We weed sugar beet for farmers under contract and build our own field equipment. Blanket spraying wastes product and marks the crop, and hand crews are hard to find. We need a solar-powered field robot that drives itself along the rows, finds single weeds by camera and doses only those. One of our people brings it on a trailer, starts it and looks in on it by phone.

It works outdoors in dust and rain, on soft soil. Our mechanics repair it at the field edge, and our spares are 24 V. We will build it in our small metal workshop. The deburring drum there takes pieces up to 300 mm long, and there is little money for tools that serve one part.

| Need | Target or limit |
|---|---|
| Machines a year | 12 |
| Size on the trailer | 2.5 m wide, 2.2 m long, 1.3 m high |
| Mass, empty | 165 kg at most |
| Crop | Rows 450 or 500 mm apart, plants to 200 mm high; wheels run between rows |
| Strip treated in one pass | At least 900 mm |
| Dosing | 3,600 weeds an hour, within 25 mm |
| Liquid carried | Two products, 15 litres each |
| Travel | At least 0.35 m/s; 5 % slope on soft soil |
| Power | 24 V, 120 W on average; 3 hours without sun |
| Protection | IP54 |
| Knocks | 100 N on the camera, 20 N on a spray outlet |
| Emergency stop | In reach from every side, working without software |
| Cost to build | €15,000 each; €8,000 for all special tooling |

# The design

## What the field asks of the machine

I aim for 130 kg empty, or 160 kg with liquid. My sum of the pieces comes nearer 147 kg, so I size for 180 kg laden, or 1,770 N.

- **Pull:** soft soil at 10 % of the weight takes 177 N and a 5 % slope 88 N. That is 265 N, or 26.5 Nm at each of two 400 mm drive wheels.
- **Caught wheel:** both drives at a peak of 60 Nm push with 600 N, and one rear wheel may have to stop it all.
- **Sun:** a flat 190 W module averages perhaps half its rating, which is less than 120 W. I need two.

## A roof on legs

Two modules end to end are 2,964 mm long, which the trailer rules out. Side by side they need 1,992 mm, and the frame under them is 2,200 mm wide. Four legs carry it over the crop.

Two front wheels drive and steer by their difference in speed, and two casters follow. Steering all four wheels would add at least two motors.

The legs bolt to tapped tracks with 25 mm steps. Drive wheels can stand 787 to 987 mm from the centre line, casters 465 to 715 mm. For 450 mm rows the gaps lie at 900 and 450 mm, for 500 mm rows at 1,000 and 500 mm. Every wheel comes within 15 mm of its gap.

## Reaching a weed between leaves

| Option | At the brief's limits | Result |
|---|---|---|
| Fixed row of nozzles | Must ride above 200 mm leaves; a 30° cone from 220 mm wets 118 mm | Sprays the crop |
| Gantry | Carries about 3 kg of rail and carriage, with open guides in dust | Heavy, hard to seal |
| Delta arm | Moves about 0.7 kg beyond its upper arms; motors stay under the roof | Chosen |

The upper arms are 480 mm and the rods 740 mm. With the platform 500 mm to one side and the tip 100 mm above soil, the shoulders stand 10° to 79° below level, inside their range of −2° to 80°. The rods lean asin(500/740) = 42.5°, and the balls allow 45°. Raised in the middle, the tip clears 420 mm.

A 300 mm move in 0.35 s needs 9.8 m/s². If one shoulder carries everything, the platform with half the rods' mass takes 0.5 × (9.8 + 9.8) × 0.48 = 4.7 Nm and the arm itself about 1.6 Nm. The servo gives 5.7 Nm continuously and 10 Nm at peak. With an upper arm square to its rods, top speed asks 1.7 m/s ÷ 0.48 m = 203°/s of the 300°/s I allow the servo; toward the edges of the strip it asks more.

Nylon cups snap over 10 mm steel balls. Springs pull each pair of rods together with about 11 N at each end, so the joints have no play and come off in a collision instead of bending.

## Wheel motors above the leaves

A 42 mm gear motor gives 10 Nm, too little alone. On the axle's line its underside would be 179 mm high, in the leaves. I set it 67.5 mm higher, where it clears 246 mm, and add a 20:70 gear pair. The wheel's 30 Nm then asks 8.6 Nm of the motor, and its 60 Nm peak asks 17 of 20 Nm. At 19 rpm the robot does 0.40 m/s.

The pinion has two bearings of its own, so the motor shaft carries torque alone. At peak the tooth force is 60/0.0525 = 1.14 kN, or about 160 MPa at the pinion's tooth root, which is case hardened. The wheel's centre plane lies between the two 6205 bearings on a fixed 25 mm axle. Cover, lid, O-ring and lip seal are to keep the grease in and soil out. The seal still lacks a dust lip, and the bare aluminium hub under it a hard sleeve against scoring.

## Legs and frame under a jolt

With 600 N at the caster's axle and 440 N of weight:

- Kingpin, 20 mm: (600 × 200 + 440 × 80)/785 = 198 MPa.
- Leg tube, 40 × 4: (600 × 904 + 440 × 227)/3,710 = 173 MPa.

S235 would leave the pin a margin of only 1.1, so pin, tube and flange are S355. The pin's corner under its collar is drawn sharp; it needs a radius and a fatigue sum.

A drive leg at peak pushes the 50 × 30 front beam up with 1.47 kN. At the narrowest track, held by the side rails alone, the beam sees 1,470 × 435/3,430 = 186 MPa of its 235. The side rails see more where they meet the second beam: 1,470 × 250/1,815 = 202 MPa, before weld notches and fatigue. That stays open; a taller rail must be worked out before release.

## Liquid, battery and mast

Two flat tanks hang under the rear of the roof, 194 mm apart, so that the rear rods swing between them. Each encloses about 16.8 litres. The rear beam lies in a channel across its top, and the filler stands behind that channel, so about 2.9 × 3.7 × 0.16 dm = 1.7 litres of air stay trapped in front of it. That leaves about 15.1 litres to fill. Each product has its own pump, regulator, valve and lance.

The 25.6 V, 20 Ah battery lies flat between the front beams under a bright heat shield. Battery and charger unplug and drop out on their trays.

The camera stands about 1.8 m high, so its mast folds sideways. A 100 N push bends the 25 × 2 tube to 100 × 723/770 = 94 MPa; 6061-T6 yields near 275.

## Twelve a year, with little tooling

An injection mould for one electronics box could use most of the €8,000, so the boxes are printed. Tooling money goes to a tank mould and the spinning mandrels. One tank shape serves both sides, one mandrel both rim halves, and one drive board all five motors.

| Pieces | Material | Process and what it asks |
|---|---|---|
| Beams, rails, keels, drive-leg tubes | S235 hollow section | Sawn, welded; each tube that the welds close has a vent, as sealed it could burst a weld in the coating oven |
| Tracks, pads, leg plates | S235 | Laser cut; threads plugged for powder coat |
| Rear tubes, flanges, kingpins | S355 | Sawn, laser cut, turned; welded |
| Feet, brackets, arm hubs | 6061-T6 | Milled; related bores in one set-up |
| Gear, pinion | 42CrMo4, 16MnCr5 | Turned, hobbed; pinion hardened and ground |
| Rims; pod | DC01; 5052 | Spun |
| Upper arms; rods | 6061-T6; carbon | Sawn tube, pinned and bonded; bought tube, bonded |
| Rod cups | PA6 | Turned, milled |
| Platform; lances | Acetal; 304 | Milled; cut and threaded |
| Boxes; lids | ASA; 5052 | Printed; laser cut |
| Tanks | HDPE | Rotomoulded, left uncoloured to show the level |

Plates too long for the drum have their edges broken on the mill or router. A welded frame scatters, so the arm base and trays have 11 mm holes for M6 screws under large washers.

Motors, bearings, seals, modules, battery, valves and pumps are bought.

## Cables, hoses and stopping

Cables mostly cross the beams on 15 mm holders and enter the electronics' housings through sealed plugs. Two hoses and the valve cable follow one arm each, entering along the shoulder's axis, where they only twist. Wheel cables run up inside the legs.

Four mushroom buttons in series, one near each corner, open the drive contactor and cut the brakes' current by hardware. With the rear pair alone, nobody in front of the robot could reach one. The front pair stands 1,015 mm from the centre line: the folding mast's tip sweeps 931 mm from its pivot, and the camera would strike a button at the rear pair's 800 mm.

## Building and repairing it

Weld and coat the frame. Bolt on the legs, then the arm base with drives and boards, then arms, platform and rods. Boxes, supply, tanks, mast and cables follow, and the modules go on last. The rods snap off by hand; each wheel drive leaves its leg after four screws, once its cable is unplugged and drawn out of the leg.

## Check against the brief

| Target | Verdict |
|---|---|
| Trailer size | Met: 2,200 × 1,914 × 1,103 mm of 2,500 × 2,200 × 1,300 mm, mast folded |
| Mass | To be weighed: 130 kg aimed at, about 147 kg estimated, 165 kg allowed |
| Rows, crop height | Met: within 15 mm of the gap; 246 mm under the motors for 200 mm plants |
| Strip | Met: 1,000 mm, 900 mm asked |
| Rate, accuracy | To be tested at 3,600 weeds an hour and 25 mm, above all at the edges of reach |
| Liquid | To be tested: 2 × 15 litres just fit on level ground, with about 0.1 litre to spare in each tank; uneven walls can use that up, so the trapped air needs a vent |
| Travel | Speed met, 0.40 m/s against 0.35 m/s; the slope takes 26.5 of 30 Nm if soil drag is 10 % of the weight, so drag and grip must be measured |
| Power | Battery met at 120 W: 512 Wh/120 W = 4.3 h against 3 h; consumption to be tested, as soft soil alone takes 177 N × 0.40 m/s = 71 W at the wheels. With the computer's 10 W that leaves 39 W for drive losses, brakes and arm, probably too little: a power budget must first settle speed and tyres; solar yield to be tested |
| IP54 | To be tested, once the wheel seals have a dust lip and a hard sleeve to run on |
| Knocks | To be tested: mast tube (94 MPa) and lance (87 MPa) hold, but the mast's two M6 bolts take about 3.7 kN each, as the beam's flat face is only 22 mm high, so their class and preload must be set; ball joints and shoulders are unproven at 20 N: one shoulder may need (20 + 0.5 × 9.8) × 0.48 = 12 Nm, above its 10 Nm peak, so it needs more torque or a way to yield unharmed, and the balls' hold a sum |
| Emergency stop | Met: a button near each corner, at most 1.02 m from any point of the roof's edge, works without software; the phone, or losing its link, also stops it |
| Volume, tooling | Suited to 12 a year; tooling not costed against €8,000: mould and mandrels need quotes |
| Build cost | Not costed against €15,000: the parts list must be priced; served by sawn and laser-cut parts, printed boxes and shared shapes |

Other weak spots: one arm covers about half the width between the drive wheels, so the rest needs another pass. The vision computer's 10 W would warm its bare lid by 10/(10 × 0.0195) = 51 K, to 81 °C on a 30 °C day, and burn a hand. A bought heat sink with eight ribs, stuck to the lid, brings the surface to 0.061 m². By the same sum the rise is 10/(10 × 0.061) = 16 K at best, as the ribs hang downward and radiate mostly at each other, so it must be tried in summer.

design.py (build123d, millimetres) builds the pieces and their assembly, and ends with product, the parts list, where each made piece names the folder of its shop programs. Its other words: bodies: what moves as one, the first standing still; joins: how the copies of a body hold; joints: a tree, each at 0 in the pose drawn; stops: copies that meet at the end of a range; loops: pins that close a linkage; couples: gears, screws, belts and cables; rolls: how it runs on the floor; springs: their two ends; cables: drawn only; order: each copy with the way it comes from, and how far; show: about six seconds of the product at work; along: threaded on before the wire is fixed; carries: the load of its use; yearly: how many are made in a year; spec: the ratings, loads, sizes and flows of such a product; drives: what moves each axis; tools: tool points with their payload. Part 1 of 5:

FILE: design.py
"""Solar weeding robot: a four-legged carrier with a camera mast and one delta arm that doses single weeds."""

import math
from itertools import groupby

from build123d import *


X, Y, Z = Vector(1, 0, 0), Vector(0, 1, 0), Vector(0, 0, 1)
SIDES = {"left": -1, "right": 1}
UP, DOWN = (Align.CENTER, Align.CENTER, Align.MIN), (Align.CENTER, Align.CENTER, Align.MAX)
PITCH = {3: 0.5, 4: 0.7, 5: 0.8, 6: 1, 8: 1.25, 10: 1.5}  # ISO 261, coarse
CLEAR = {3: 3.4, 4: 4.5, 5: 5.5, 6: 6.6, 8: 9, 10: 11}  # ISO 273, medium
CORE = {3: 2.5, 4: 3.3, 5: 4.2, 6: 5, 8: 6.8, 10: 8.5}  # tap drills
WASHERS = {8: (8.4, 16, 1.6), 20: (21, 37, 3)}  # ISO 7089
LEAD = 0.5  # lead-in chamfer
EDGE_BREAK = 0.3  # taken off the cut edges of the large plates, on both faces; the small ones are tumbled
SLIP = 0.03  # taken off a shaft that slides into a bearing
TIGHT = 0.02  # taken off the seat of an outer ring that turns: N7
LARGE_WASHER, FLOAT_HOLE = (6.6, 22, 2), 11  # DIN 440 M6 over a wide hole takes up the scatter of the welded frame
DOWEL, DOWEL_IN, DOWEL_SLIP = (4, 12), 7, 4.03
NIPPLE = 10  # length of a bought unit's cable outlet
# Rear-mount panel sockets, IP67: thread, pitch, across flats, and the plug's diameter
CONNECTORS = {"Coax": (6.35, 0.7, 8, 9), "Signal": (8, 1, 11, 12), "Motor": (17, 1, 20, 21), "Power": (23, 1, 27, 27)}  # SMA, M8, M17, M23
SOCKET_L, SOCKET_BACK, SOCKET_NUT, SOCKET_ROOM, PLUG_GRIP = 15, 10, 3, 0.4, 5
BREATHER_HOLE = 6

# Roof
WIDTH, ROOF_TOP = 2200, 1100
MODULE_W, MODULE_L, MODULE_H, MODULE_GAP = 992, 1482, 35, 8
MODULE_X = (MODULE_W + MODULE_GAP) / 2
MODULE_FLANGE, MODULE_BOLT_X = 30, 480
MODULE_LOW = ROOF_TOP - MODULE_H
LAMINATE_T, LAMINATE_LOW = 4, MODULE_H - 5.5
MODULE_LIP, MODULE_WALL, PANE_ROOM, PANE_BED = 8, 2, 1.5, 0.5
CELL, CELL_PITCH, CELLS, CELL_T, BACKING_T = 156, 159, (6, 9), 0.4, 1
JUNCTION_Y, JUNCTION, JUNCTION_LEADS = 600, (110, 70, 18), 60
CUSHION, CUSHION_Y = (28, 40, 3), 18
CLAMP_X, CLAMP_W, CLAMP_OUT, CLAMP_SEAT = 247, 25, 12.5, 27
BEAM_W, BEAM_H, BEAM_WALL, TUBE_R = 50, 30, 2.5, 4
RAIL, RAIL_WALL, RAIL_L = 30, 2, 1550
RAIL_X, BEAM_L = (WIDTH - RAIL) / 2, WIDTH - 2 * RAIL
BEAM_TOP = MODULE_LOW - CUSHION[2]
BEAM_LOW, BEAM_Z = BEAM_TOP - BEAM_H, BEAM_TOP - BEAM_H / 2
FRONT_Y, SECOND_Y, THIRD_Y, REAR_Y = BEAM_W / 2, 300, 1000, MODULE_L - BEAM_W / 2
LONG_X, TIE_X = 200, 440
LONG_L, TIE_L = THIRD_Y - SECOND_Y - BEAM_W, REAR_Y - THIRD_Y - BEAM_W
KEEL, KEEL_X, KEEL_L = (30, 60, 1.5), 952, MODULE_L - SECOND_Y + BEAM_W / 2  # ties each drive leg to its rear leg, under the beams
VENT, LONG_SLEEVE, SHORT_SLEEVE = 4, (10, 1.5), (16, 2)  # sleeves keep through bolts from crushing the beams; the modules' bolts float 3 each way
TRACK_PITCH, TRACK_HOLES, TRACK_BAR = 25, 13, (330, 30, 10)  # the legs are set to the row spacing
TRACK_FRONT_X, TRACK_REAR_X, TRACK_BOLTS = 750, 590, 100
REAR_TRACK, REAR_TRACK_WINDOW, REAR_BOLTS = (330, 100, 8), (90, 40), (50, 76)  # two rows of holes take the rear leg's moment
PAD, PAD_T = 25, 8
PAD_LOW = BEAM_LOW - PAD_T
DECK_L, DECK_T, DECK_Y = 315, 2, (FRONT_Y + SECOND_Y) / 2
DECK_LOW = BEAM_LOW - DECK_T
FRONT_DECK_W, TRAY_W, TRAY_T, TRAY_X, TRAY_FIX = 470, 330, 3, 405, (260, SECOND_Y - FRONT_Y)  # battery and charger drop out on their trays
CLINCH_HOLE = 6.4  # self-clinching nut M5
DECK_NOTCH_X, DECK_NOTCH_Y = {"left": -40, "right": 68}, (146, 240)  # cable ways, open toward the trays
STOP_X, STOP_Z, STOP_PLATE, STOP_FIX = 800, 995, (72, 98, 4), (54, 40)
STOP_FRONT_X = 1015  # beyond the tip of the folding mast
STOP_ENDS = {"front": (STOP_FRONT_X, 0, -1), "rear": (STOP_X, MODULE_L, 1)}  # place, and the way that they face along y
STOP_BOX, STOP_H, STOP_TRAVEL, STOP_GLAND = 68, 53, 5, 16
AERIAL_Y = 830
CABLE_LIFT = 15  # the cables cross the beams on holders

# Drive legs; in the wheel's pieces z is measured outward from the leg
LEG_X, LEG_Y, LEG_W, LEG_D, LEG_WALL = 850, 80, 50, 40, 2
HEAD_T, HEAD_L, HEAD_IN, HEAD_OUT = 8, 325, 125, 35
LEG_TOP = BEAM_LOW - TRACK_BAR[2] - HEAD_T
CHEEK_T, CHEEK_H, CHEEK_L, CHEEK_TIP, GUSSET = 4, 95, 320, 10, 90
TYRE_D, TYRE_W, BEAD_D, RIM_W, TYRE_T = 400, 100, 202, 62, 7  # tyre 4.00-8
AXLE_Z, WHEEL_OUT = TYRE_D / 2, 62
FOOT_W, FOOT_LOW, FOOT_TOP, FOOT_WALL = 56, -48, 100, 8
TENON_L, TENON_PLAY, TENON_RELIEF, TENON_EDGE = 100, 1.4, 15, 3
TENON_SCREWS, TENON_SIDE_SCREWS = (138, 170), (122, 186)  # they draw the tenon into one corner of the tube; its weld bead lies on the free outer wall
LEG_LOW = AXLE_Z + FOOT_TOP
LEG_L = LEG_TOP - LEG_LOW
GROMMET_Z, GROMMET_HOLE, GROMMET_BORE = 425, 30, 10  # the motor's plug passes before the split grommets go in
WHEEL_CABLE_SAG = {"left": 905, "right": 940}
MODULE, PINION_TEETH, GEAR_TEETH, BACKLASH = 1.5, 20, 70, 0.15
CENTRES = MODULE * (PINION_TEETH + GEAR_TEETH) / 2
GEAR_Z, GEAR_W, PINION_Z, PINION_W = 11, 15, 10, 17
PINION_BEARING, PINION_SHOULDER, PINION_TAIL, PINION_PLAY, BEARING_RELIEF, SEAT_RELIEF = (20, 32, 7), 23, -4, 0.1, 29, 1  # 6804
MOTOR_D, MOTOR_L, MOTOR_PILOT, MOTOR_PCD, MOTOR_SHAFT, MOTOR_KEY = 42, 145, 28, 35, 12, (4, 25, 2.5, 1.8)
MOTOR_COLLAR, MOTOR_END, MOTOR_OUTLET, MOTOR_SINK, PILOT_DEPTH, PINION_WAY = 3, 33, 72, 4.2, 2.5, 22
AXLE_D, AXLE_COLLAR, AXLE_WASHER = 25, 32, (10.5, 30, 2.5)
WHEEL_BEARING = (25, 52, 15)  # 6205
INNER_BEARING_Z, OUTER_BEARING_Z, HUB_END = 14, 65, 88
HUB_D, HUB_SPIGOT, HUB_BORE, HUB_PCD = 95, 62, 45, 80
RIM_T, RIM_BEND, RIM_FLANGE, RIM_PCD, VALVE_Z = 2, 4, 12, 160, 15
COVER_D, COVER_H, COVER_FLOOR, COVER_BORE, COVER_EDGE = 194, 31, 9, 171, 2  # cover and lid shut the gears in 150 g of NLGI 00 grease
COVER_SCREWS, COVER_SINK, COVER_DOWEL = [(x, y) for x in (-19, 19) for y in (-34, 32)], 5.5, (0, -36)
CASE_RING, CASE_GROOVE, CASE_PCD = 2, (176.4, 1.5), 185  # O-ring 171 x 2
GEAR_LID_Z, GEAR_LID_TOP, GEAR_LID_BOSS, SEAL_D, SEAL_W = 28, 38, 128, 120, 12  # seal DIN 3760 95 x 120 x 12

# Rear legs; in the caster's pieces z is measured from the top of the fork
REAR_X, REAR_D, REAR_WALL, RAKE = 490, 40, 4, 12
REAR_FLANGE = (80, 100, 10)
REAR_TOP = BEAM_LOW - REAR_TRACK[2] - REAR_FLANGE[2]
CASTER_D, CASTER_W, CASTER_BEAD, CASTER_RIM, CASTER_T = 220, 65, 100, 48, 6  # wheel 2.50-4
CASTER_HUB, CASTER_AXLE, TRAIL = 75, 20, 80
FORK_TOP, FORK_T, FORK_CROWN, FORK_CROWN_T, FORK_EYE, FORK_KNEE = 240, 4, 32, 8, 20, 20
FORK_IN, FORK_DROP = CASTER_HUB + 2 * WASHERS[CASTER_AXLE][2], FORK_TOP - CASTER_D / 2
SWIVEL_BEARING, SWIVEL_D, SWIVEL_H, SWIVEL_RECESS = (20, 42, 12), 50, 70, 14  # 6004
KINGPIN_HEAD, KINGPIN_COLLAR, KINGPIN_TOP, KINGPIN_WASHER = 52, 25, 82, (10.5, 25, 4)
REAR_DROP = REAR_TOP - FORK_TOP - KINGPIN_TOP
REAR_L = REAR_DROP / math.cos(math.radians(RAKE))
SWIVEL_Y = REAR_Y + REAR_DROP * math.tan(math.radians(RAKE))

# Mast; its plate and foot have x to the right, y up and z forward, from the pivot
PIVOT_Z, PIVOT_D, PIVOT_L, INDEX_R, INDEX_PIN, INDEX_TRAVEL = 960, 12, 20, 81, 6, 6
PLATE_W, PLATE_LOW, PLATE_TOP, PLATE_T, PLATE_CORNER, PLATE_BOLT_X = 230, -25, 104, 6, 30, 100
PLATE_CABLE, LOCK_R, LOCK_M, KEEPER, KEEPER_SINK = (34, 0, 20), 40, 8, (7.92, 12, 1), 2.5
HEEL_W, HEEL_T, HEEL_STEP, HEEL_TOP, HEEL_D, HEEL_SOLE, LINING_T = 32, 22, 116, 165, 50, 98, 1
DISC_SPRING, DISC_FITTED, DISCS = (12.2, 25, 1.5), 1.75, 3  # DIN 2093 A 25, 2.05 high when free: 2150 N give the pivot 5 Nm of drag on its lining
MAST_D, MAST_WALL, MAST_OUT, MAST_SOCKET, MAST_BOLT = 25, 2, 34, 35, 17
MAST_Y, MAST_LOW = -PLATE_T - MAST_OUT, PIVOT_Z + HEEL_TOP - MAST_SOCKET
CAMERA_Z, CAMERA_SOCKET, CAMERA_COLLAR = 1780, 30, 33  # the head's floor, and the socket under it
MAST_L = CAMERA_Z - MAST_LOW
CAMERA_W, CAMERA_H, CAMERA_NOSE, CAMERA_BACK, CAMERA_CHIN, CAMERA_WALL = 46, 68, 64, 18, 18, 3
CAMERA_TILT, CAMERA_BODY, CAMERA_FIX, WINDOW = 45, 29, 22, (20, 2)
LENS_AT, COMPASS, COMPASS_Y = (0, -41, 23), (20, 20, 5), 2
HOOD_T, HOOD_NOSE, HOOD_GASKET, HOOD_GAP = 2, 12, 1.5, 1.2  # the gasket is drawn free
HOOD_SCREWS = [(x, y) for x in (-18.5, 18.5) for y in (4.5 - CAMERA_NOSE, CAMERA_BACK - 4.5)]
ANTENNA_D, ANTENNA_H, ANTENNA_STUD = 22, 40, 8
MAST_TIES, MAST_LINE = [1190 + 115 * k for k in range(5)], 4.5

# Delta arm; a shoulder's pieces have x outward, y down and z along its axis
DELTA_Y, SHOULDER_R, UPPER_ARM, ROD, PLATFORM_R, ROD_GAP = 585, 150, 480, 740, 50, 90
ARMS = {"left": 210, "rear": 90, "right": 330}
ARM_RANGE = (-2, 80)  # below level; the roof frame leaves no room above
PLATFORM_AT = Vector(-220, 590, 285)
BASE_T, BASE_W, BASE_FRONT, BASE_BACK, BASE_TAIL = 6, 440, -170, 150, (40, 228)
BASE_LOW = PAD_LOW - BASE_T
BASE_BOLTS = [(x, y) for x in (-LONG_X, LONG_X) for y in (-150, 130)]
BRACKET_R, BRACKET_TOP, BRACKET_Z, BRACKET_T, BRACKET_SCREW, BRACKET_DOWEL = 38, 41, 15, 10, 30, 16
SHOULDER_Z = BASE_LOW - BRACKET_TOP
SERVO_D, SERVO_L, SERVO_PILOT, SERVO_PCD, SERVO_SHAFT, SERVO_KEY = 60, 150, 40, 52, 14, (5, 16, 3, 2.3)
SERVO_OUTLET, SERVO_RISER = 135, 85
ARM_HUB_TAIL, ARM_HUB_NOSE, ARM_HUB_H, ARM_HUB_W, ARM_SOCKET, CLAMP_SCREW_X, SLIT = 27, 66, 34, 22, 35, -17, 1.6
ARM_D, ARM_WALL, BOND = 16, 2, 0.1
ELBOW_D, ELBOW_BACK, ELBOW_NOSE, ELBOW_SOCKET, BAR_D, BAR_SHOULDER = 20, 31, 10, 22, 10, 13
ARM_PIN, ARM_PIN_IN = (3, 20), 12  # a cross pin in each socket sets the elbow's bar parallel to the shoulder
ARM_START = ARM_HUB_NOSE - ARM_SOCKET
ARM_L = UPPER_ARM - ELBOW_BACK + ELBOW_SOCKET - ARM_START
BALL_D, BALL_OUT, BALL_SWING, BALL_TURN = 10, 16, 45, 70
BALL_THREAD = 12
BAR_L = ROD_GAP - 2 * BALL_OUT
ROD_D, ROD_BORE = 10, 8
CUP_D, CUP_AXIS, CUP_FACE, CUP_NOSE, CUP_FLAT = 14, 2, -1, 8, 20
SPRING_AT, CUP_COLLAR, CUP_SPIGOT = 32, 41, 20
ROD_L = ROD - 2 * CUP_COLLAR
SPRING_D, SPRING_WIRE, SPRING_COILS, SPRING_FREE, SPRING_L = 10.5, 1.2, 32, 56, 72
SPRING_EYE, EYE_POST, EYE_THREAD = 3, 5.5, 6  # the springs pull inboard of the balls, and so keep the cups square
SENSOR_R = 178
BUFFER_D, BUFFER_TIP, BUFFER_H, BUFFER_NOTCH = 25, 21, 20, 32
BUFFER_X = (SECOND_Y - DELTA_Y) / math.tan(math.radians(ARMS["right"]))
BUFFERS = [(-BUFFER_X, SECOND_Y), (0, THIRD_Y + BEAM_W / 2), (BUFFER_X, SECOND_Y)]  # each upper arm meets its buffer where it passes under a beam
LINE_D, ARM_TIES, ROD_TIES = 4, (150, 390), (130, 370, 610)  # a hose or the valves' cable follows each arm
ANCHOR_OUT, ANCHOR_ARM, ANCHOR_T = 100, 10.5, 1.2  # a P-clip on a post holds it on the shoulder's axis
PLATFORM_T, PLATFORM_HUB, PLATFORM_STEM, PLATFORM_BAR, PLATFORM_FILLET = 16, 50, 16, 14, 3.5
VALVE_X, VALVE_D, VALVE_H = 12.5, 17, 46  # each product has its own valve, lance and nozzle
LANCE_D, LANCE_WALL, LANCE_L, LANCE_THREAD = 8, 2, 89, 8
VALVE_PORT = 7  # depth of the M5 thread in a lance's upper end
NOZZLE_D, NOZZLE_L, TIP_L, ORIFICE = 13, 20, 14, 0.5
LANCE_END = PLATFORM_T / 2 - LANCE_L
NOZZLE_END = LANCE_END + LANCE_THREAD - NOZZLE_L
NOZZLE_TIP = NOZZLE_END - TIP_L
POD_D, POD_FLOOR, POD_H, POD_T, POD_FLANGE, POD_PCD, POD_BEND = 178, 166, 155, 1.5, 220, 206, 20
GASKET_T, GASKET_GAP, GASKET_STOP = 3, 2, 8  # closed-cell foam, drawn free; stops keep the gap that squeezes it by a third
POD_SOCKET_R = 68
POD_SOCKETS = {"rear sensor": ("Signal", 112), "rear motor": ("Motor", 138), "left wheel": ("Motor", 163), "feed": ("Power", 193), "left motor": ("Motor", 223), "left sensor": ("Signal", 250),
               "right sensor": ("Signal", 320), "right wheel": ("Motor", 350), "right motor": ("Motor", 25)}
BOARD_T, DRIVE_BOARD, DRIVE_FIX, FIRST_STANDOFF, STANDOFF = 1.6, (74, 90), (64, 80), 40, 20
DRIVE_PLUGS = {"motor": (-30, 12), "sensor": (-31, -22), "bus": (0, -38)}
DRIVE_PEGS = [(-3.85, -39.73), (3.85, -39.73), (-31.73, 3.66), (-31.73, 20.36), (-31.36, -22)]  # the pegs of the Micro-Fit 3.0 sockets
DRIVE_STACK = {"rear": 0, "left": 0, "left wheel": 0, "right": 180, "right wheel": 180}  # under the bus board, each turned so far
BUS_PLUGS = {"feed": (-22, 0), "signals": (-18, 28), **{name: (22, 13 * k - 26) for k, name in enumerate(DRIVE_STACK)}}

# Boxes behind the mast plate; they hang floor up, so that their z points down
BOX_W, BOX_D, BOX_R, BOX_WALL, BOX_Y, LID_T = 150, 130, 6, 3, 73, 3
POWER_X, POWER_H, COMPUTER_X, COMPUTER_H = -105, 88, 140, 62
BOX_CORNERS = [(x * (BOX_W / 2 - 6), y * (BOX_D / 2 - 6)) for x in (-1, 1) for y in (-1, 1)]
EAR_T, EAR_W, BOX_EARS = 5, 16, [(x * (BOX_W / 2 + 9), y) for x in (-1, 1) for y in (-8, 47)]
BOSS_TOP = 11
# Sockets in the rear wall: kind, place, and the way that the plug's cable leaves (None: straight back)
POWER_SOCKETS = {"stop": ("Signal", 54, 22, -Z), "left pump": ("Signal", 34, 22, -Z), "right pump": ("Signal", 14, 22, -Z), "valves": ("Signal", -6, 22, -Z), "computer": ("Signal", -45, 22, -X),
                 "feed": ("Power", 35, 64, None), "battery": ("Power", -10, 64, Vector(-3, 0, -1))}
COMPUTER_SOCKETS = {"supply": ("Signal", 50, 22, X), "camera": ("Signal", 30, 46, X), "antenna": ("Coax", 5, 34, X), "aerial": ("Coax", -25, 22, -Z)}
MAIN_BOARD, MAIN_FIX, MAIN_AT = (80, 90), (70, 80), (28, -5)
MAIN_PLUGS = {"computer": (-21, 37), "valves": (-1, 37), "left pump": (17, 37), "right pump": (-33, 22), "stop": (-33, 6), "supply": (-33, -10), "coil": (-33, -26), "bus": (-15, -38)}
FUSE_BLOCK, FUSE_AT, FUSE_FIX = (38, 26, 40), (-36, 24), (30, 38)
CONTACTOR, CONTACTOR_AT, CONTACTOR_FIX = (38, 30, 30), (-36, -26), (30, 42)
COMPUTER, COMPUTER_AT, COMPUTER_FIX = (72, 84, 16), (24, -8), (64, 76)
HEAT_PAD, HEAT_GAP = (64, 60, 2.5), 2  # drawn free; it leads the computer's 10 W into the aluminium lid
COMPUTER_Z = COMPUTER_H + GASKET_GAP - HEAT_GAP - COMPUTER[2]
HEAT_SINK, SINK_BASE, SINK_RIB, SINK_RIBS = (120, 130, 23), 3, 2, 8  # triples that lid's surface, and leaves its corner screws free
RECEIVER, RECEIVER_AT, RECEIVER_FIX = (42, 70, 10), (-40, -8), (34, 62)

# Battery, charger, tanks and pumps
BATTERY, STRAP_W, STRAP_T, STRAP_BEND, STRAP_X, STRAP_SPAN = (320, 190, 42), 25, 1.5, 2, 110, 230
SHIELD_W, SHIELD_H, SHIELD_T = 204, 48, 1  # bright sheet, open at both ends, keeps the module's heat off the battery
CHARGER, ISOLATOR, ISOLATOR_AT, ISOLATOR_SPAN, ISOLATOR_OUTLET = (100, 170, 44), (50, 50, 44), (15, 245), 68, 30
ISOLATOR_LEADS = {"load": (0, -1), "battery": (-13, 1), "charger": (13, 1)}  # place and side
TANK, TANK_R, TANK_WALL, TANK_X, TANK_Y = (296, 670, 96), 16, 4, 245, 1275  # the rear rods swing between the two tanks
TANK_RISE, TANK_PLAY, TANK_EDGE, TANK_SIDE_R = 16, 2, 10, 9  # the top stands between the beams, and the rear beam lies in a channel across it
TANK_LOW = TANK_RISE - TANK[2]
NECK_D, NECK_PITCH, NECK_H, NECK_Y, NECK_HOLE, NECK_THREAD = 60, 6, 28, 275, 50, 20  # canister thread S60 x 6
NECK_TOP = TANK_RISE + NECK_H
SUMP, SUMP_FLOOR, SUMP_DEPTH, SUMP_Y, OUTLET_D, OUTLET_L = (260, 400), 70, 20, (THIRD_Y + REAR_Y) / 2 - TANK_Y, 20, 16
TANK_BEADS, BEAD_R, BEAD_DEPTH = (-110, 20), 30, 4
TANK_STRAP_W, TANK_STRAP_T, TANK_STRAP_BEND, TANK_STRAP_SPAN = 30, 2, 3, 335
LINER_T, LINER_GAP = 6, 4  # closed-cell foam, drawn free: each liner presses the tank to its beam with about 450 N
PUMP, PUMP_Y, PUMP_SPAN, PUMP_FOOT, CHARGER_FOOT = (48, 90, 46), 1300, 110, 5, 3
REGULATOR, REGULATOR_Y, REGULATOR_SPAN, ACCUMULATOR = (44, 44, 40), 1120, 64, (64, 70)
PORT_D, PORT_PITCH, PORT_L = 13.16, 1.337, 10  # G1/4


def polar(r, angle):
    return r * math.cos(math.radians(angle)), r * math.sin(math.radians(angle))


def ring(pcd, count, start=0):
    return [polar(pcd / 2, start + 360 * k / count) for k in range(count)]


def grid(size, at=(0, 0)):
    return [(at[0] + x * size[0] / 2, at[1] + y * size[1] / 2) for x in (-1, 1) for y in (-1, 1)]


def diagonal(size, at=(0, 0)):
    return grid(size, at)[::3]


def facing(at, z, x=None):
    return Location(Plane(origin=Vector(at), x_dir=x, z_dir=Vector(z)))


def outline(corners):
    """A face from its corners (x, y), or (x, y, radius) where one is rounded."""
    points, turns, edges = [Vector(c[0], c[1]) for c in corners], [], []
    for k, corner in enumerate(corners):
        p, r = points[k], corner[2] if len(corner) > 2 else 0
        a, b = (points[k - 1] - p).normalized(), (points[(k + 1) % len(points)] - p).normalized()
        half = math.radians(a.get_angle(b)) / 2
        turns.append((p + a * r / math.tan(half), p + (a + b).normalized() * (r / math.sin(half) - r), p + b * r / math.tan(half)) if r else (p, None, p))
    for (start, middle, end), after in zip(turns, turns[1:] + turns[:1]):
        if middle is not None:
            edges.append(Edge.make_three_point_arc(start, middle, end))
        if (after[0] - end).length > 1e-6:
            edges.append(Edge.make_line(end, after[0]))
    return Face(Wire(edges))


def strip(path, t):
    """The section of bent or spun sheet that lies on the left of the path; a corner's third number is its inside radius."""
    near, far = [], []
    for k, corner in enumerate(path):
        p = Vector(corner[0], corner[1])
        a = (p - Vector(*path[k - 1][:2])).normalized() if k else None
        b = (Vector(*path[k + 1][:2]) - p).normalized() if k < len(path) - 1 else a
        a = b if a is None else a
        q = p + Z.cross(a + b) * t / (1 + a.dot(b))
        r, left = corner[2] if len(corner) > 2 else 0, a.cross(b).Z > 0
        near.append((p.X, p.Y, r and r + t * left))
        far.append((q.X, q.Y, r and r + t * (not left)))
    return outline(near + far[::-1])


def half_section(outside, inside=None):
    """The section of a turned piece from its (diameter, z) steps, both listed toward +z."""
    inside = inside or [(0, outside[0][1]), (0, outside[-1][1])]
    return outline([(d / 2, z) for d, z in outside + inside[::-1]])


def land(d, z0, z1, start=LEAD, end=LEAD):
    """A diameter from z0 to z1 with its chamfers; they are negative in a bore."""
    return [(d - 2 * start, z0)] * bool(start) + [(d, z0 + abs(start)), (d, z1 - abs(end))] + [(d - 2 * end, z1)] * bool(end)


def hole(at, along, d, depth, **more):
    return {"at": tuple(at), "along": tuple(along), "d": d, "depth": depth, **more}


def tapped(at, along, m, depth, pitch=None):
    """A thread of that depth; the drill goes three pitches further."""
    core = m - pitch if pitch else CORE[m]
    return hole(at, along, core, depth + 3 * (pitch or PITCH[m]), tap=m, tap_depth=depth, **({"pitch": pitch} if pitch else {}))


def tapped_through(at, along, m, t, pitch=None):
    return tapped(at, along, m, t + 2 * (pitch or PITCH[m]), pitch)


def drill(holes):
    """Sinks the holes into the part that is being built."""
    for _, alike in groupby(holes, lambda h: {**h, "at": 0, "along": 0}):
        h, *more = alike
        d, places = h.get("ream", h["d"]), [facing(each["at"], each["along"]) for each in (h, *more)]
        with Locations(*places):
            Cylinder(d / 2, h["depth"], align=UP, mode=Mode.SUBTRACT)
            if "tap" in h:
                Cylinder(h["tap"] / 2, h["tap_depth"], align=UP, mode=Mode.SUBTRACT)
            if "countersink" in h:
                Cone(h["countersink"] / 2, 0, h["countersink"] / 2, align=UP, mode=Mode.SUBTRACT)
            if not h.get("flat"):
                with Locations((0, 0, h["depth"])):
                    Cone(d / 2, 0, 0.3 * d, align=UP, mode=Mode.SUBTRACT)


def threads(holes):
    return [{"male": False, "d": h["tap"], "pitch": h.get("pitch") or PITCH[h["tap"]], "from": h["at"], "to": tuple(Vector(h["at"]) + Vector(h["along"]) * h["tap_depth"])} for h in holes if "tap" in h]


def stud(d, z0, z1, pitch=None):
    return {"male": True, "d": d, "pitch": pitch or PITCH[d], "from": (0, 0, z0), "to": (0, 0, z1)}


def socket_hole(kind):
    return CONNECTORS[kind][0] + SOCKET_ROOM


def teeth(count):
    """An involute spur gear of 20 degrees, with a tooth on +x."""
    pitch, edges = MODULE * count / 2, []
    base, root, tip = pitch * math.cos(math.radians(20)), pitch - 1.25 * MODULE, pitch + MODULE
    involute = lambda r: math.tan(math.acos(base / r)) - math.acos(base / r)
    half = lambda r: math.degrees((math.pi * MODULE - BACKLASH) / (4 * pitch) + involute(pitch) - involute(max(r, base)))
    low = max(root, base)
    for k in range(count):
        a, step = 360 * k / count, 360 / count
        for side in (-1, 1):
            edges.append(Edge.make_three_point_arc(*[polar(r, a + side * half(r)) for r in (low, (2 * low + tip) / 3, tip)]))
            if root < base:
                edges.append(Edge.make_line(polar(root, a + side * half(root)), polar(low, a + side * half(low))))
        edges.append(Edge.make_three_point_arc(polar(tip, a - half(tip)), polar(tip, a), polar(tip, a + half(tip))))
        edges.append(Edge.make_three_point_arc(polar(root, a + half(root)), polar(root, a + step / 2), polar(root, a + step - half(root))))
    return Face(Wire(edges))


def box_tube(w, h, wall, length, holes=()):
    """Hollow section EN 10219 along x, w wide along y."""
    with BuildPart() as tube:
        with BuildSketch(Plane.YZ):
            RectangleRounded(w, h, TUBE_R)
            RectangleRounded(w - 2 * wall, h - 2 * wall, TUBE_R - wall, mode=Mode.SUBTRACT)
        extrude(amount=length / 2, both=True)
        drill(holes)
    return tube.part


def round_tube(d, wall, length, holes=()):
    with BuildPart() as tube:
        with BuildSketch():
            Circle(d / 2)
            Circle(d / 2 - wall, mode=Mode.SUBTRACT)
        extrude(amount=length)
        drill(holes)
    return tube.part


def turned(outside, inside=None, holes=()):
    with BuildPart() as piece:
        with BuildSketch(Plane.XZ):
            add(half_section(outside, inside))
        revolve(axis=Axis.Z)
        drill(holes)
    return piece.part


def spun(path, t, holes=()):
    with BuildPart() as piece:
        with BuildSketch(Plane.XZ):
            add(strip(path, t))
        revolve(axis=Axis.Z)
        drill(holes)
    return piece.part


def plate(blank, t, holes=()):
    with BuildPart() as piece:
        extrude(blank, amount=t, dir=Z)
        drill(holes)
    return piece.part


def rectangle(w, h, r, spots=(), d=0):
    """A blank with rounded corners, and holes of one size."""
    with BuildSketch() as blank:
        RectangleRounded(w, h, r) if r else Rectangle(w, h)
        if spots:
            with Locations(*spots):
                Circle(d / 2, mode=Mode.SUBTRACT)
    return blank.sketch


# ---------------------------------------------------------------- Roof frame

def vents(*places):
    return [hole((x, 0, -BEAM_H / 2), Z, VENT, 5) for x in places]


REAR_BEAM_HOLES = vents(-1030, 1030)
FRONT_BEAM_HOLES = REAR_BEAM_HOLES + [hole((s * PLATE_BOLT_X, w * BEAM_W / 2, 0), -w * Y, LONG_SLEEVE[0] + 0.2, 5) for s in (-1, 1) for w in (-1, 1)]
MODULE_BOLTS = [s * MODULE_X + w * MODULE_BOLT_X for s in (-1, 1) for w in (-1, 1)]
MIDDLE_BEAM_HOLES = REAR_BEAM_HOLES + [hole((x, 0, w * BEAM_H / 2), -w * Z, SHORT_SLEEVE[0], 5, ream=SHORT_SLEEVE[0] + 0.2) for x in MODULE_BOLTS for w in (-1, 1)]
LONG_HOLES = vents(0)


def make_front_beam():
    return box_tube(BEAM_W, BEAM_H, BEAM_WALL, BEAM_L, FRONT_BEAM_HOLES)


def make_middle_beam():
    return box_tube(BEAM_W, BEAM_H, BEAM_WALL, BEAM_L, MIDDLE_BEAM_HOLES)


def make_rear_beam():
    return box_tube(BEAM_W, BEAM_H, BEAM_WALL, BEAM_L, REAR_BEAM_HOLES)


def make_side_rail():
    return box_tube(RAIL, RAIL, RAIL_WALL, RAIL_L)


def make_long_beam():
    return box_tube(RAIL, RAIL, RAIL_WALL, LONG_L, LONG_HOLES)


def make_rear_tie():
    return box_tube(RAIL, RAIL, RAIL_WALL, TIE_L, LONG_HOLES)


def make_keel():
    return box_tube(*KEEL, KEEL_L)


def make_short_sleeve():
    return round_tube(*SHORT_SLEEVE, BEAM_H)


def make_long_sleeve():
    return round_tube(*LONG_SLEEVE, BEAM_W)


TRACK_STEPS = [TRACK_PITCH * (k - TRACK_HOLES // 2) for k in range(TRACK_HOLES)]
TRACK_BAR_HOLES = [tapped_through((x, 0, 0), Z, 8, TRACK_BAR[2]) for x in TRACK_STEPS]
REAR_TRACK_HOLES = [tapped_through((x, w * REAR_BOLTS[1] / 2, 0), Z, 8, REAR_TRACK[2]) for w in (-1, 1) for x in TRACK_STEPS]


def track_bar_blank():
    return rectangle(*TRACK_BAR[:2], 3)


def make_track_bar():
    return plate(track_bar_blank(), TRACK_BAR[2], TRACK_BAR_HOLES)


def rear_track_blank():
    with BuildSketch() as blank:
        RectangleRounded(*REAR_TRACK[:2], 5)
        with GridLocations(REAR_TRACK_WINDOW[0] + 15, 0, 3, 1):
            RectangleRounded(*REAR_TRACK_WINDOW, 10, mode=Mode.SUBTRACT)
    return blank.sketch


def make_rear_track():
    return plate(rear_track_blank(), REAR_TRACK[2], REAR_TRACK_HOLES)


SCREW_PAD_HOLES = [tapped_through((0, 0, 0), Z, 6, PAD_T)]


def screw_pad_blank():
    return rectangle(PAD, PAD, 2)


def make_screw_pad():
    return plate(screw_pad_blank(), PAD_T, SCREW_PAD_HOLES)


EAR_SPOTS = [(x + dx, BOX_Y + dy) for x in (POWER_X, COMPUTER_X) for dx, dy in BOX_EARS]
ISOLATOR_SPOTS = [(ISOLATOR_AT[0] + s * ISOLATOR_SPAN / 2, ISOLATOR_AT[1]) for s in (-1, 1)]
FRONT_DECK_HOLES = [hole((x, y - DECK_Y, 0), Z, CLINCH_HOLE, DECK_T + 1) for x, y in EAR_SPOTS + ISOLATOR_SPOTS]


def front_deck_blank():
    with BuildSketch() as blank:
        RectangleRounded(FRONT_DECK_W, DECK_L, 5)
        with Locations(*[(DECK_NOTCH_X[side] + s * FRONT_DECK_W / 2, sum(DECK_NOTCH_Y) / 2 - DECK_Y) for side, s in SIDES.items()]):
            RectangleRounded(FRONT_DECK_W, DECK_NOTCH_Y[1] - DECK_NOTCH_Y[0], 12, mode=Mode.SUBTRACT)
        with Locations((0, DECK_L / 2)):
            RectangleRounded(100, 2 * BEAM_W - 20, 10, mode=Mode.SUBTRACT)  # room for the modules' bolts
    return blank.sketch


def make_front_deck():
    return plate(front_deck_blank(), DECK_T, FRONT_DECK_HOLES)


TRAY_NUTS = grid((2 * STRAP_X, STRAP_SPAN))
SIDE_DECK_HOLES = [hole((x, y, 0), Z, CLINCH_HOLE, TRAY_T + 1) for x, y in TRAY_NUTS]


def side_deck_blank():
    with BuildSketch() as blank:
        add(rectangle(TRAY_W, DECK_L, 5, grid(TRAY_FIX), FLOAT_HOLE))
        RectangleRounded(2 * STRAP_X - 50, STRAP_SPAN - 90, 15, mode=Mode.SUBTRACT)  # air under the battery, and a hand's way to the charger's solar plugs
        with Locations(*[(s * (BUFFER_X - TRAY_X), DECK_L / 2) for s in SIDES.values()]):
            SlotCenterToCenter(DECK_L - TRAY_FIX[1], BUFFER_NOTCH, rotation=90, mode=Mode.SUBTRACT)  # the tray drops past the arm's buffer, on either side
        fillet(blank.vertices().group_by(Axis.Y)[-1].sort_by(Axis.X)[1:-1], 5)
    return blank.sketch


def make_side_deck():
    return plate(side_deck_blank(), TRAY_T, SIDE_DECK_HOLES)


STOP_PLATE_UP = (STOP_PLATE[1] - STOP_PLATE[0]) / 2


def stop_plate_blank():
    return rectangle(*STOP_PLATE[:2], 5, grid(STOP_FIX, (0, -STOP_PLATE_UP)), CLEAR[4])


def make_stop_plate():
    return plate(stop_plate_blank(), STOP_PLATE[2])


def module_pad_blank():
    return rectangle(*CUSHION[:2], 2, [(0, 0)], CLEAR[6])


def make_module_pad():
    return plate(module_pad_blank(), CUSHION[2])


# ---------------------------------------------------------------- Drive legs

LEG_MID = LEG_LOW + LEG_L / 2
LEG_HOLES = ([hole((z - LEG_MID, -LEG_W / 2, 0), Y, d, 6) for z, d in [(AXLE_Z + y, CLEAR[8]) for y in TENON_SCREWS] + [(GROMMET_Z, GROMMET_HOLE)]]
             + [hole((AXLE_Z + y - LEG_MID, 0, LEG_D / 2), -Z, CLEAR[8], 6) for y in TENON_SIDE_SCREWS])


def make_leg_tube():
    return box_tube(LEG_W, LEG_D, LEG_WALL, LEG_L, LEG_HOLES)


HEAD_BOLTS = [(x, y) for x in (0, -TRACK_BOLTS) for y in (FRONT_Y, SECOND_Y)]


def leg_head_blank():
    with BuildSketch() as blank:
        add(outline([(-HEAD_IN, 0, 5), (HEAD_OUT, 0, 5), (HEAD_OUT, HEAD_L, 5), (-HEAD_IN, HEAD_L, 5)]))
        add(outline([(-105, 110, 12), (-45, 110, 12), (-45, 265, 12), (-105, 265, 12)]), mode=Mode.SUBTRACT)
        with Locations(*HEAD_BOLTS):
            Circle(CLEAR[8] / 2, mode=Mode.SUBTRACT)
        with Locations((0, LEG_Y)):
            Circle(GROMMET_HOLE / 2, mode=Mode.SUBTRACT)  # the motor's cable leaves the leg here
    return blank.sketch


def make_leg_head():
    return plate(leg_head_blank(), HEAD_T)


def leg_cheek_blank():
    return outline([(0, 0), (0, -CHEEK_H, 4), (LEG_Y + LEG_D / 2, -CHEEK_H, 10), (CHEEK_L, -CHEEK_TIP, 4), (CHEEK_L, 0)])


def make_leg_cheek():
    return plate(leg_cheek_blank(), CHEEK_T)


def leg_gusset_blank():
    return outline([(0, -6), (0, -GUSSET), (6, -GUSSET), (GUSSET, -6), (GUSSET, 0), (6, 0)])


def make_leg_gusset():
    return plate(leg_gusset_blank(), CHEEK_T)


TENON_END = FOOT_TOP + TENON_L
TENON_X, TENON_Z = (LEG_WALL + TENON_PLAY - LEG_D / 2, LEG_D / 2 - LEG_WALL), (LEG_WALL - LEG_W, -LEG_WALL - TENON_PLAY)
MOTOR_SCREWS = [(x, CENTRES + y) for x, y in ring(MOTOR_PCD, 4, 45)]
MOTOR_BORE = MOTOR_D + 1
FOOT_OUTER_HOLES = ([tapped((x, y, 0), -Z, 5, 15) for x, y in COVER_SCREWS] + [hole((*COVER_DOWEL, 0), -Z, 3.8, DOWEL_IN + 2, ream=DOWEL[0])]
                    + [hole((x, y, 0), -Z, CLEAR[4], FOOT_WALL + 1) for x, y in MOTOR_SCREWS] + [hole((x, y, 0), -Z, 8, MOTOR_SINK, flat=True) for x, y in MOTOR_SCREWS])
FOOT_INNER_HOLES = [tapped((0, y, TENON_Z[0]), Z, 8, 17) for y in TENON_SCREWS]
FOOT_SIDE_HOLES = [tapped((TENON_X[1], y, -LEG_W / 2), -X, 8, 17) for y in TENON_SIDE_SCREWS]


def foot_outline():
    left, right = TENON_X
    with BuildSketch() as side:
        add(outline([(-FOOT_W / 2, FOOT_LOW, 14), (FOOT_W / 2, FOOT_LOW, 14), (FOOT_W / 2, FOOT_TOP, 2), (right, FOOT_TOP), (right, TENON_END, 3),
                     (left, TENON_END, 3), (left, FOOT_TOP), (-FOOT_W / 2, FOOT_TOP, 2)]))
        with Locations(*[(x, FOOT_TOP + TENON_RELIEF / 2) for x in TENON_X]):
            Circle(TENON_RELIEF / 2, mode=Mode.SUBTRACT)  # lets the tube's end reach the shoulder
    return side.sketch


def make_foot():
    with BuildPart() as foot:
        extrude(foot_outline(), amount=LEG_W, dir=-Z)
        with BuildSketch(Plane.XZ.offset(-FOOT_TOP)) as waste:
            with Locations((sum(TENON_X) / 2, sum(TENON_Z) / 2)):
                Rectangle(2 * FOOT_W, 2 * LEG_W)
                Rectangle(TENON_X[1] - TENON_X[0], TENON_Z[1] - TENON_Z[0], mode=Mode.SUBTRACT)
            chamfer(waste.vertices().filter_by(lambda v: abs(v.X) < LEG_D), TENON_EDGE)
        extrude(amount=-TENON_L, mode=Mode.SUBTRACT)
        Cylinder(AXLE_D / 2, LEG_W, align=DOWN, mode=Mode.SUBTRACT)
        for d, z in ((PINION_WAY, 0), (MOTOR_PILOT, PILOT_DEPTH - FOOT_WALL), (MOTOR_BORE, -FOOT_WALL)):
            with Locations((0, CENTRES, z)):
                Cylinder(d / 2, LEG_W, align=DOWN, mode=Mode.SUBTRACT)
        mouths = foot.edges().filter_by(GeomType.CIRCLE).filter_by(lambda e: e.is_closed and abs(abs(e.arc_center.Z + LEG_W / 2) - LEG_W / 2) < 0.1)
        chamfer(mouths, LEAD)
        drill(FOOT_OUTER_HOLES + FOOT_INNER_HOLES + FOOT_SIDE_HOLES)
    return foot.part


AXLE_ENDS = (LEAD - LEG_W, OUTER_BEARING_Z + WHEEL_BEARING[2] - LEAD)
AXLE_OUTSIDE = land(AXLE_D - SLIP, AXLE_ENDS[0], 0, 1, 0) + land(AXLE_COLLAR - SLIP, 0, INNER_BEARING_Z, 0.3, 0.3) + land(AXLE_D - SLIP, INNER_BEARING_Z, AXLE_ENDS[1], 0, 1)
AXLE_HOLES = [tapped((0, 0, AXLE_ENDS[0]), Z, 10, 20), tapped((0, 0, AXLE_ENDS[1]), -Z, 10, 20)]


def make_axle():
    return turned(AXLE_OUTSIDE, holes=AXLE_HOLES)


HUB_SPACER = (AXLE_D + 1, 3, OUTER_BEARING_Z - INNER_BEARING_Z - WHEEL_BEARING[2])


def sleeve(bore, wall, length):
    return land(bore + 2 * wall, 0, length, 0.3, 0.3), land(bore, 0, length, 0, 0)


def make_hub_spacer():
    return turned(*sleeve(*HUB_SPACER))


HUB_FACES = (GEAR_Z + GEAR_W, WHEEL_OUT - RIM_T)
HUB_OUTSIDE = land(HUB_SPIGOT - SLIP, GEAR_Z, HUB_FACES[0], LEAD, 0) + land(HUB_D, *HUB_FACES, LEAD, 1.5) + land(HUB_SPIGOT - SLIP, HUB_FACES[1], HUB_END, 0, 1)
HUB_INSIDE = (land(WHEEL_BEARING[1] - TIGHT, GEAR_Z, INNER_BEARING_Z + WHEEL_BEARING[2], -1, 0) + land(HUB_BORE, INNER_BEARING_Z + WHEEL_BEARING[2], OUTER_BEARING_Z, 0, 0)
              + land(WHEEL_BEARING[1] - TIGHT, OUTER_BEARING_Z, HUB_END, 0, -1))
GEAR_SCREWS, WHEEL_SCREWS = ring(HUB_PCD, 4), ring(HUB_PCD, 4, 45)
HUB_HOLES = [tapped((x, y, HUB_FACES[0]), Z, 6, 15) for x, y in GEAR_SCREWS] + [tapped((x, y, HUB_FACES[1]), -Z, 8, 19) for x, y in WHEEL_SCREWS]


def make_wheel_hub():
    return turned(HUB_OUTSIDE, HUB_INSIDE, HUB_HOLES)


GEAR_SINK = 6.5
GEAR_HOLES = [h for x, y in GEAR_SCREWS for h in (hole((x, y, 0), Z, CLEAR[6], GEAR_W + 1), hole((x, y, 0), Z, 11, GEAR_SINK, flat=True))]


def make_wheel_gear():
    with BuildPart() as gear:
        extrude(teeth(GEAR_TEETH), amount=GEAR_W, dir=Z)
        Cylinder(HUB_SPIGOT / 2, GEAR_W, align=UP, mode=Mode.SUBTRACT)
        chamfer(gear.edges().filter_by(GeomType.CIRCLE).filter_by(lambda e: e.is_closed), LEAD)
        drill(GEAR_HOLES)
    return gear.part


PINION_SEATS = (COVER_FLOOR - PINION_BEARING[2], GEAR_LID_Z)
PINION_FACES, PINION_END = (COVER_FLOOR + PINION_PLAY, GEAR_LID_Z - PINION_PLAY), GEAR_LID_Z + PINION_BEARING[2]
PINION_JOURNAL, PINION_BORE = PINION_BEARING[0] - 0.01, MOTOR_SHAFT + 0.1  # the bore has play, so that the motor's shaft carries torque alone
PINION_INSIDE = land(PINION_BORE, PINION_TAIL, PINION_END, -LEAD, -LEAD)


def pinion_outside(journal, body):
    return (land(journal, PINION_TAIL, PINION_FACES[0], LEAD, 0) + land(PINION_SHOULDER, PINION_FACES[0], PINION_Z, 0, 0) + land(body, PINION_Z, PINION_Z + PINION_W, 0, 0)
            + land(PINION_SHOULDER, PINION_Z + PINION_W, PINION_FACES[1], 0, 0) + land(journal, PINION_FACES[1], PINION_END, 0, LEAD))


def make_pinion():
    with BuildPart() as pinion:
        with BuildSketch(Plane.XY.offset(PINION_Z)):
            add(teeth(PINION_TEETH))
            Circle(PINION_JOURNAL / 2, mode=Mode.SUBTRACT)
        extrude(amount=PINION_W)
        add(turned(pinion_outside(PINION_JOURNAL, PINION_SHOULDER + 1), PINION_INSIDE))
        Box(MOTOR_SHAFT / 2 + MOTOR_KEY[3], MOTOR_KEY[0], 2 * PINION_END, align=(Align.MIN, Align.CENTER, Align.CENTER), mode=Mode.SUBTRACT)  # keyway DIN 6885
    return pinion.part


def pinion_seat(z, way):
    """A bearing's seat in the face at z, with its lead-in, and a relief behind the inner ring."""
    bore, d, w = PINION_BEARING
    with Locations(facing((0, CENTRES, z), way)):
        add(turned(land(d - TIGHT, 0, w, -LEAD, 0) + land(BEARING_RELIEF, w, w + SEAT_RELIEF, 0, 0)), mode=Mode.SUBTRACT)


CASE_SCREWS, CASE_DOWEL = ring(CASE_PCD, 8, 22.5), (0, -CASE_PCD / 2)
COVER_OUTSIDE = land(COVER_D, 0, COVER_H, COVER_EDGE, LEAD)
COVER_INSIDE = land(AXLE_COLLAR, 0, COVER_FLOOR, -LEAD, 0) + land(COVER_BORE, COVER_FLOOR, COVER_H - CASE_GROOVE[1], 0, 0) + land(CASE_GROOVE[0], COVER_H - CASE_GROOVE[1], COVER_H, 0, 0)
COVER_FLOOR_HOLES = ([hole((0, CENTRES, COVER_FLOOR), -Z, PINION_WAY, COVER_FLOOR + LEAD, flat=True), hole((*COVER_DOWEL, COVER_FLOOR), -Z, 3.8, COVER_FLOOR + 1, ream=DOWEL_SLIP)]
                     + [hole((x, y, COVER_FLOOR), -Z, CLEAR[5], COVER_FLOOR + 1) for x, y in COVER_SCREWS] + [hole((x, y, COVER_FLOOR), -Z, 9.5, COVER_SINK, flat=True) for x, y in COVER_SCREWS])
COVER_RIM_HOLES = [tapped((x, y, COVER_H), -Z, 4, 11) for x, y in CASE_SCREWS] + [hole((*CASE_DOWEL, COVER_H), -Z, 3.8, DOWEL_IN + 2, ream=DOWEL[0])]


def make_gear_cover():
    with BuildPart() as cover:
        add(turned(COVER_OUTSIDE, COVER_INSIDE))
        pinion_seat(COVER_FLOOR, -Z)
        drill(COVER_FLOOR_HOLES + COVER_RIM_HOLES)
    return cover.part


GEAR_LID_END = GEAR_LID_TOP + SEAL_W
GEAR_LID_OUTSIDE = land(COVER_BORE - SLIP, GEAR_LID_Z, COVER_H, LEAD, 0) + land(COVER_D, COVER_H, GEAR_LID_TOP) + land(GEAR_LID_BOSS, GEAR_LID_TOP, GEAR_LID_END, 0, LEAD)
GEAR_LID_INSIDE = land(HUB_D + 2, GEAR_LID_Z, GEAR_LID_TOP, -LEAD, 0) + land(SEAL_D, GEAR_LID_TOP, GEAR_LID_END, 0, -1)
GEAR_LID_HOLES = [hole((x, y, COVER_H), Z, CLEAR[4], GEAR_LID_TOP - COVER_H + 1) for x, y in CASE_SCREWS] + [hole((*CASE_DOWEL, COVER_H), Z, 3.8, GEAR_LID_TOP - COVER_H + 1, ream=DOWEL_SLIP)]


def make_gear_lid():
    with BuildPart() as lid:
        add(turned(GEAR_LID_OUTSIDE, GEAR_LID_INSIDE))
        pinion_seat(GEAR_LID_Z, Z)
        drill(GEAR_LID_HOLES)
    return lid.part


RIM_PATH = [(HUB_SPIGOT / 2 + 0.1, 0), (BEAD_D / 2, 0, RIM_BEND), (BEAD_D / 2, RIM_W / 2, RIM_BEND), (BEAD_D / 2 + RIM_FLANGE, RIM_W / 2)]  # rim for 4.00-8
RIM_BOLTS = ring(RIM_PCD, 4, 45)
RIM_HOLES = [hole((x, y, 0), Z, CLEAR[8], 4) for x, y in WHEEL_SCREWS + RIM_BOLTS]
VALVE_HOLE = [hole((BEAD_D / 2, 0, VALVE_Z), -X, 10, 5)]


def make_inner_rim():
    return spun(RIM_PATH, RIM_T, RIM_HOLES)


def make_outer_rim():
    return spun(RIM_PATH, RIM_T, RIM_HOLES + VALVE_HOLE)


# ---------------------------------------------------------------- Rear legs

def make_rear_leg():
    with BuildPart() as leg:
        with BuildSketch():
            Circle(REAR_D / 2)
            Circle(REAR_D / 2 - REAR_WALL, mode=Mode.SUBTRACT)
        extrude(amount=REAR_L, both=True)
        for end, keep in ((1, Keep.BOTTOM), (-1, Keep.TOP)):
            split(bisect_by=Plane(origin=(0, 0, end * REAR_L / 2), z_dir=(math.tan(math.radians(RAKE)), 0, 1)), keep=keep)
    return leg.part


def rear_flange_blank():
    return rectangle(*REAR_FLANGE[:2], 8, grid(REAR_BOLTS) + [(0, 0)], CLEAR[8])  # the middle hole vents the tube

def make_rear_flange():
    return plate(rear_flange_blank(), REAR_FLANGE[2])


KINGPIN_OUTSIDE = land(SWIVEL_BEARING[0] - SLIP, SWIVEL_RECESS + LEAD, SWIVEL_H, 1, 0) + land(KINGPIN_COLLAR, SWIVEL_H, SWIVEL_H + 2, 0, 0) + land(KINGPIN_HEAD, SWIVEL_H + 2, KINGPIN_TOP, LEAD, 1)
KINGPIN_HOLES = [tapped((0, 0, SWIVEL_RECESS + LEAD), Z, 10, 21)]


def make_kingpin():
    return turned(KINGPIN_OUTSIDE, holes=KINGPIN_HOLES)


def kingpin_washer_blank():
    with BuildSketch() as blank:
        Circle(KINGPIN_WASHER[1] / 2)
        Circle(KINGPIN_WASHER[0] / 2, mode=Mode.SUBTRACT)
    return blank.sketch


def make_kingpin_washer():
    return plate(kingpin_washer_blank(), KINGPIN_WASHER[2])


SWIVEL_SEATS = (SWIVEL_RECESS + SWIVEL_BEARING[2], SWIVEL_H - SWIVEL_BEARING[2])
SWIVEL_MOUTH = SWIVEL_BEARING[1] + 1
SWIVEL_OUTSIDE = land(SWIVEL_D, 0, SWIVEL_H)
SWIVEL_INSIDE = (land(SWIVEL_MOUTH, 0, SWIVEL_RECESS - 1, 0, 0) + land(SWIVEL_BEARING[1] - TIGHT, SWIVEL_RECESS - LEAD, SWIVEL_SEATS[0], 0, 0) + land(SWIVEL_BEARING[1] - 5, *SWIVEL_SEATS, 0, 0)
                 + land(SWIVEL_BEARING[1] - TIGHT, SWIVEL_SEATS[1], SWIVEL_H, 0, -LEAD))
SWIVEL_SPACER = (SWIVEL_BEARING[0] + 0.5, 2, SWIVEL_SEATS[1] - SWIVEL_SEATS[0])


def make_swivel_housing():
    return turned(SWIVEL_OUTSIDE, SWIVEL_INSIDE)


def make_swivel_spacer():
    return turned(*sleeve(*SWIVEL_SPACER))


def fork_crown_blank():
    return rectangle(FORK_IN, 2 * FORK_CROWN, 0, [(0, 0)], SWIVEL_MOUTH)


def make_fork_crown():
    return plate(fork_crown_blank(), FORK_CROWN_T)


def fork_cheek_blank():
    low = -FORK_DROP - FORK_EYE
    with BuildSketch() as blank:
        add(outline([(-FORK_CROWN, 0), (-FORK_CROWN, -FORK_KNEE, 10), (TRAIL - FORK_EYE / 2, low, FORK_EYE), (TRAIL + FORK_EYE * 1.6, low, FORK_EYE * 0.8), (FORK_CROWN, -FORK_KNEE, 10), (FORK_CROWN, 0)]))
        with Locations((TRAIL, -FORK_DROP)):
            Circle(CLEAR[8] / 2, mode=Mode.SUBTRACT)
    return blank.sketch


def make_fork_cheek():
    return plate(fork_cheek_blank(), FORK_T)


CASTER_AXLE_OUTSIDE = land(CASTER_AXLE - 0.05, 0, FORK_IN, 1, 1)
CASTER_AXLE_HOLES = [tapped((0, 0, 0), Z, 8, 15), tapped((0, 0, FORK_IN), -Z, 8, 15)]


def make_caster_axle():
    return turned(CASTER_AXLE_OUTSIDE, holes=CASTER_AXLE_HOLES)


# ---------------------------------------------------------------- Mast

PLATE_BOLTS = [(s * PLATE_BOLT_X, BEAM_Z - PIVOT_Z) for s in (-1, 1)]
MAST_PLATE_HOLES = ([hole((x, y, PLATE_T), -Z, CLEAR[6], PLATE_T + 1, countersink=13.5) for x, y in PLATE_BOLTS] + [hole((0, 0, PLATE_T), -Z, 10, PLATE_T + 1)]
                    + [hole((x, y, PLATE_T), -Z, INDEX_PIN + 0.3, PLATE_T + 1, countersink=7) for x, y in ((0, INDEX_R), (-INDEX_R, 0))])


def mast_plate_blank():
    w, half = PLATE_W / 2, LOCK_M / 2
    with BuildSketch() as slot:  # guides the clamp bolt's square neck; its ends stop the mast
        Circle(LOCK_R + half + 0.4)
        Circle(LOCK_R - half - 0.3, mode=Mode.SUBTRACT)
        with Locations((half, -half)):
            Rectangle(2 * LOCK_R, 2 * LOCK_R, align=(Align.MAX, Align.MIN), mode=Mode.INTERSECT)
    with BuildSketch() as blank:
        add(outline([(PLATE_CORNER - w, PLATE_LOW, 10), (w - PLATE_CORNER, PLATE_LOW, 10), (w, PLATE_LOW + PLATE_CORNER, 10), (w, PLATE_TOP, 4), (-w, PLATE_TOP, 4), (-w, PLATE_LOW + PLATE_CORNER, 10)]))
        add(slot.sketch, mode=Mode.SUBTRACT)
        with Locations(PLATE_CABLE[:2]):
            Circle(PLATE_CABLE[2] / 2, mode=Mode.SUBTRACT)
    return blank.sketch


def make_mast_plate():
    return plate(mast_plate_blank(), PLATE_T, MAST_PLATE_HOLES)


HEEL_SINK = HEEL_T - PIVOT_L + DISCS * DISC_FITTED  # the disc springs lie under the screw's head
HEEL_FRONT_HOLES = [hole((0, 0, HEEL_T), -Z, 11.8, HEEL_T + 1, ream=PIVOT_D + 0.03), hole((0, 0, HEEL_T), -Z, DISC_SPRING[1] + 1, HEEL_SINK, flat=True), tapped_through((0, INDEX_R, HEEL_T), -Z, 12, HEEL_T, 1.5),
                    hole((0, LOCK_R, HEEL_T), -Z, LOCK_M + 0.5, HEEL_T + 1), hole((0, LOCK_R, HEEL_T), -Z, KEEPER[1] + 0.5, KEEPER_SINK, flat=True)]
HEEL_SOCKET_HOLE = [hole((0, HEEL_TOP, MAST_OUT), -Y, MAST_D - 0.5, MAST_SOCKET, ream=MAST_D + 0.2, flat=True)]
HEEL_CROSS_HOLE = [hole((-HEEL_W / 2, HEEL_TOP - MAST_BOLT, MAST_OUT), X, CLEAR[5], HEEL_W + 1)]


def mast_foot_outline():
    w = HEEL_W / 2
    return outline([(-w, -w, w), (w, -w, w), (w, HEEL_TOP, 2), (-w, HEEL_TOP, 2)])


def make_mast_foot():
    with BuildPart() as foot:
        with BuildSketch(Plane.XY.offset(LINING_T)):
            add(mast_foot_outline())
        extrude(amount=HEEL_D - LINING_T)
        with Locations((0, HEEL_STEP, HEEL_T)):
            Box(2 * HEEL_W, HEEL_TOP, HEEL_D, align=(Align.CENTER, Align.MAX, Align.MIN), mode=Mode.SUBTRACT)
        drill(HEEL_FRONT_HOLES + HEEL_SOCKET_HOLE + HEEL_CROSS_HOLE)
    return foot.part


def mast_lining_blank():
    w = HEEL_W / 2
    with BuildSketch() as blank:
        add(outline([(-w, -w, w), (w, -w, w), (w, HEEL_SOLE, 3), (-w, HEEL_SOLE, 3)]))
        for y, d in ((0, PIVOT_D + 0.3), (LOCK_R, LOCK_M + 0.5), (INDEX_R, INDEX_PIN + 2)):
            with Locations((0, y)):
                Circle(d / 2, mode=Mode.SUBTRACT)
    return blank.sketch


def make_mast_lining():
    return plate(mast_lining_blank(), LINING_T)


MAST_BOLTS = (MAST_SOCKET - MAST_BOLT, MAST_L - CAMERA_SOCKET / 2)
MAST_HOLES = [hole((-MAST_D / 2, 0, z), X, CLEAR[5], MAST_D + 1) for z in MAST_BOLTS]


def make_mast_tube():
    return round_tube(MAST_D, MAST_WALL, MAST_L, MAST_HOLES)


LENS = facing(LENS_AT, (0, -math.cos(math.radians(CAMERA_TILT)), -math.sin(math.radians(CAMERA_TILT))), X)  # on the slanted face, looking out
CAMERA_SCREWS = diagonal((CAMERA_FIX, CAMERA_FIX))
CAMERA_SOCKETS, CAMERA_BREATHER = {"camera": ("Signal", 7, 18), "antenna": ("Coax", -4, 40)}, (-CAMERA_W / 2, 4, 18)
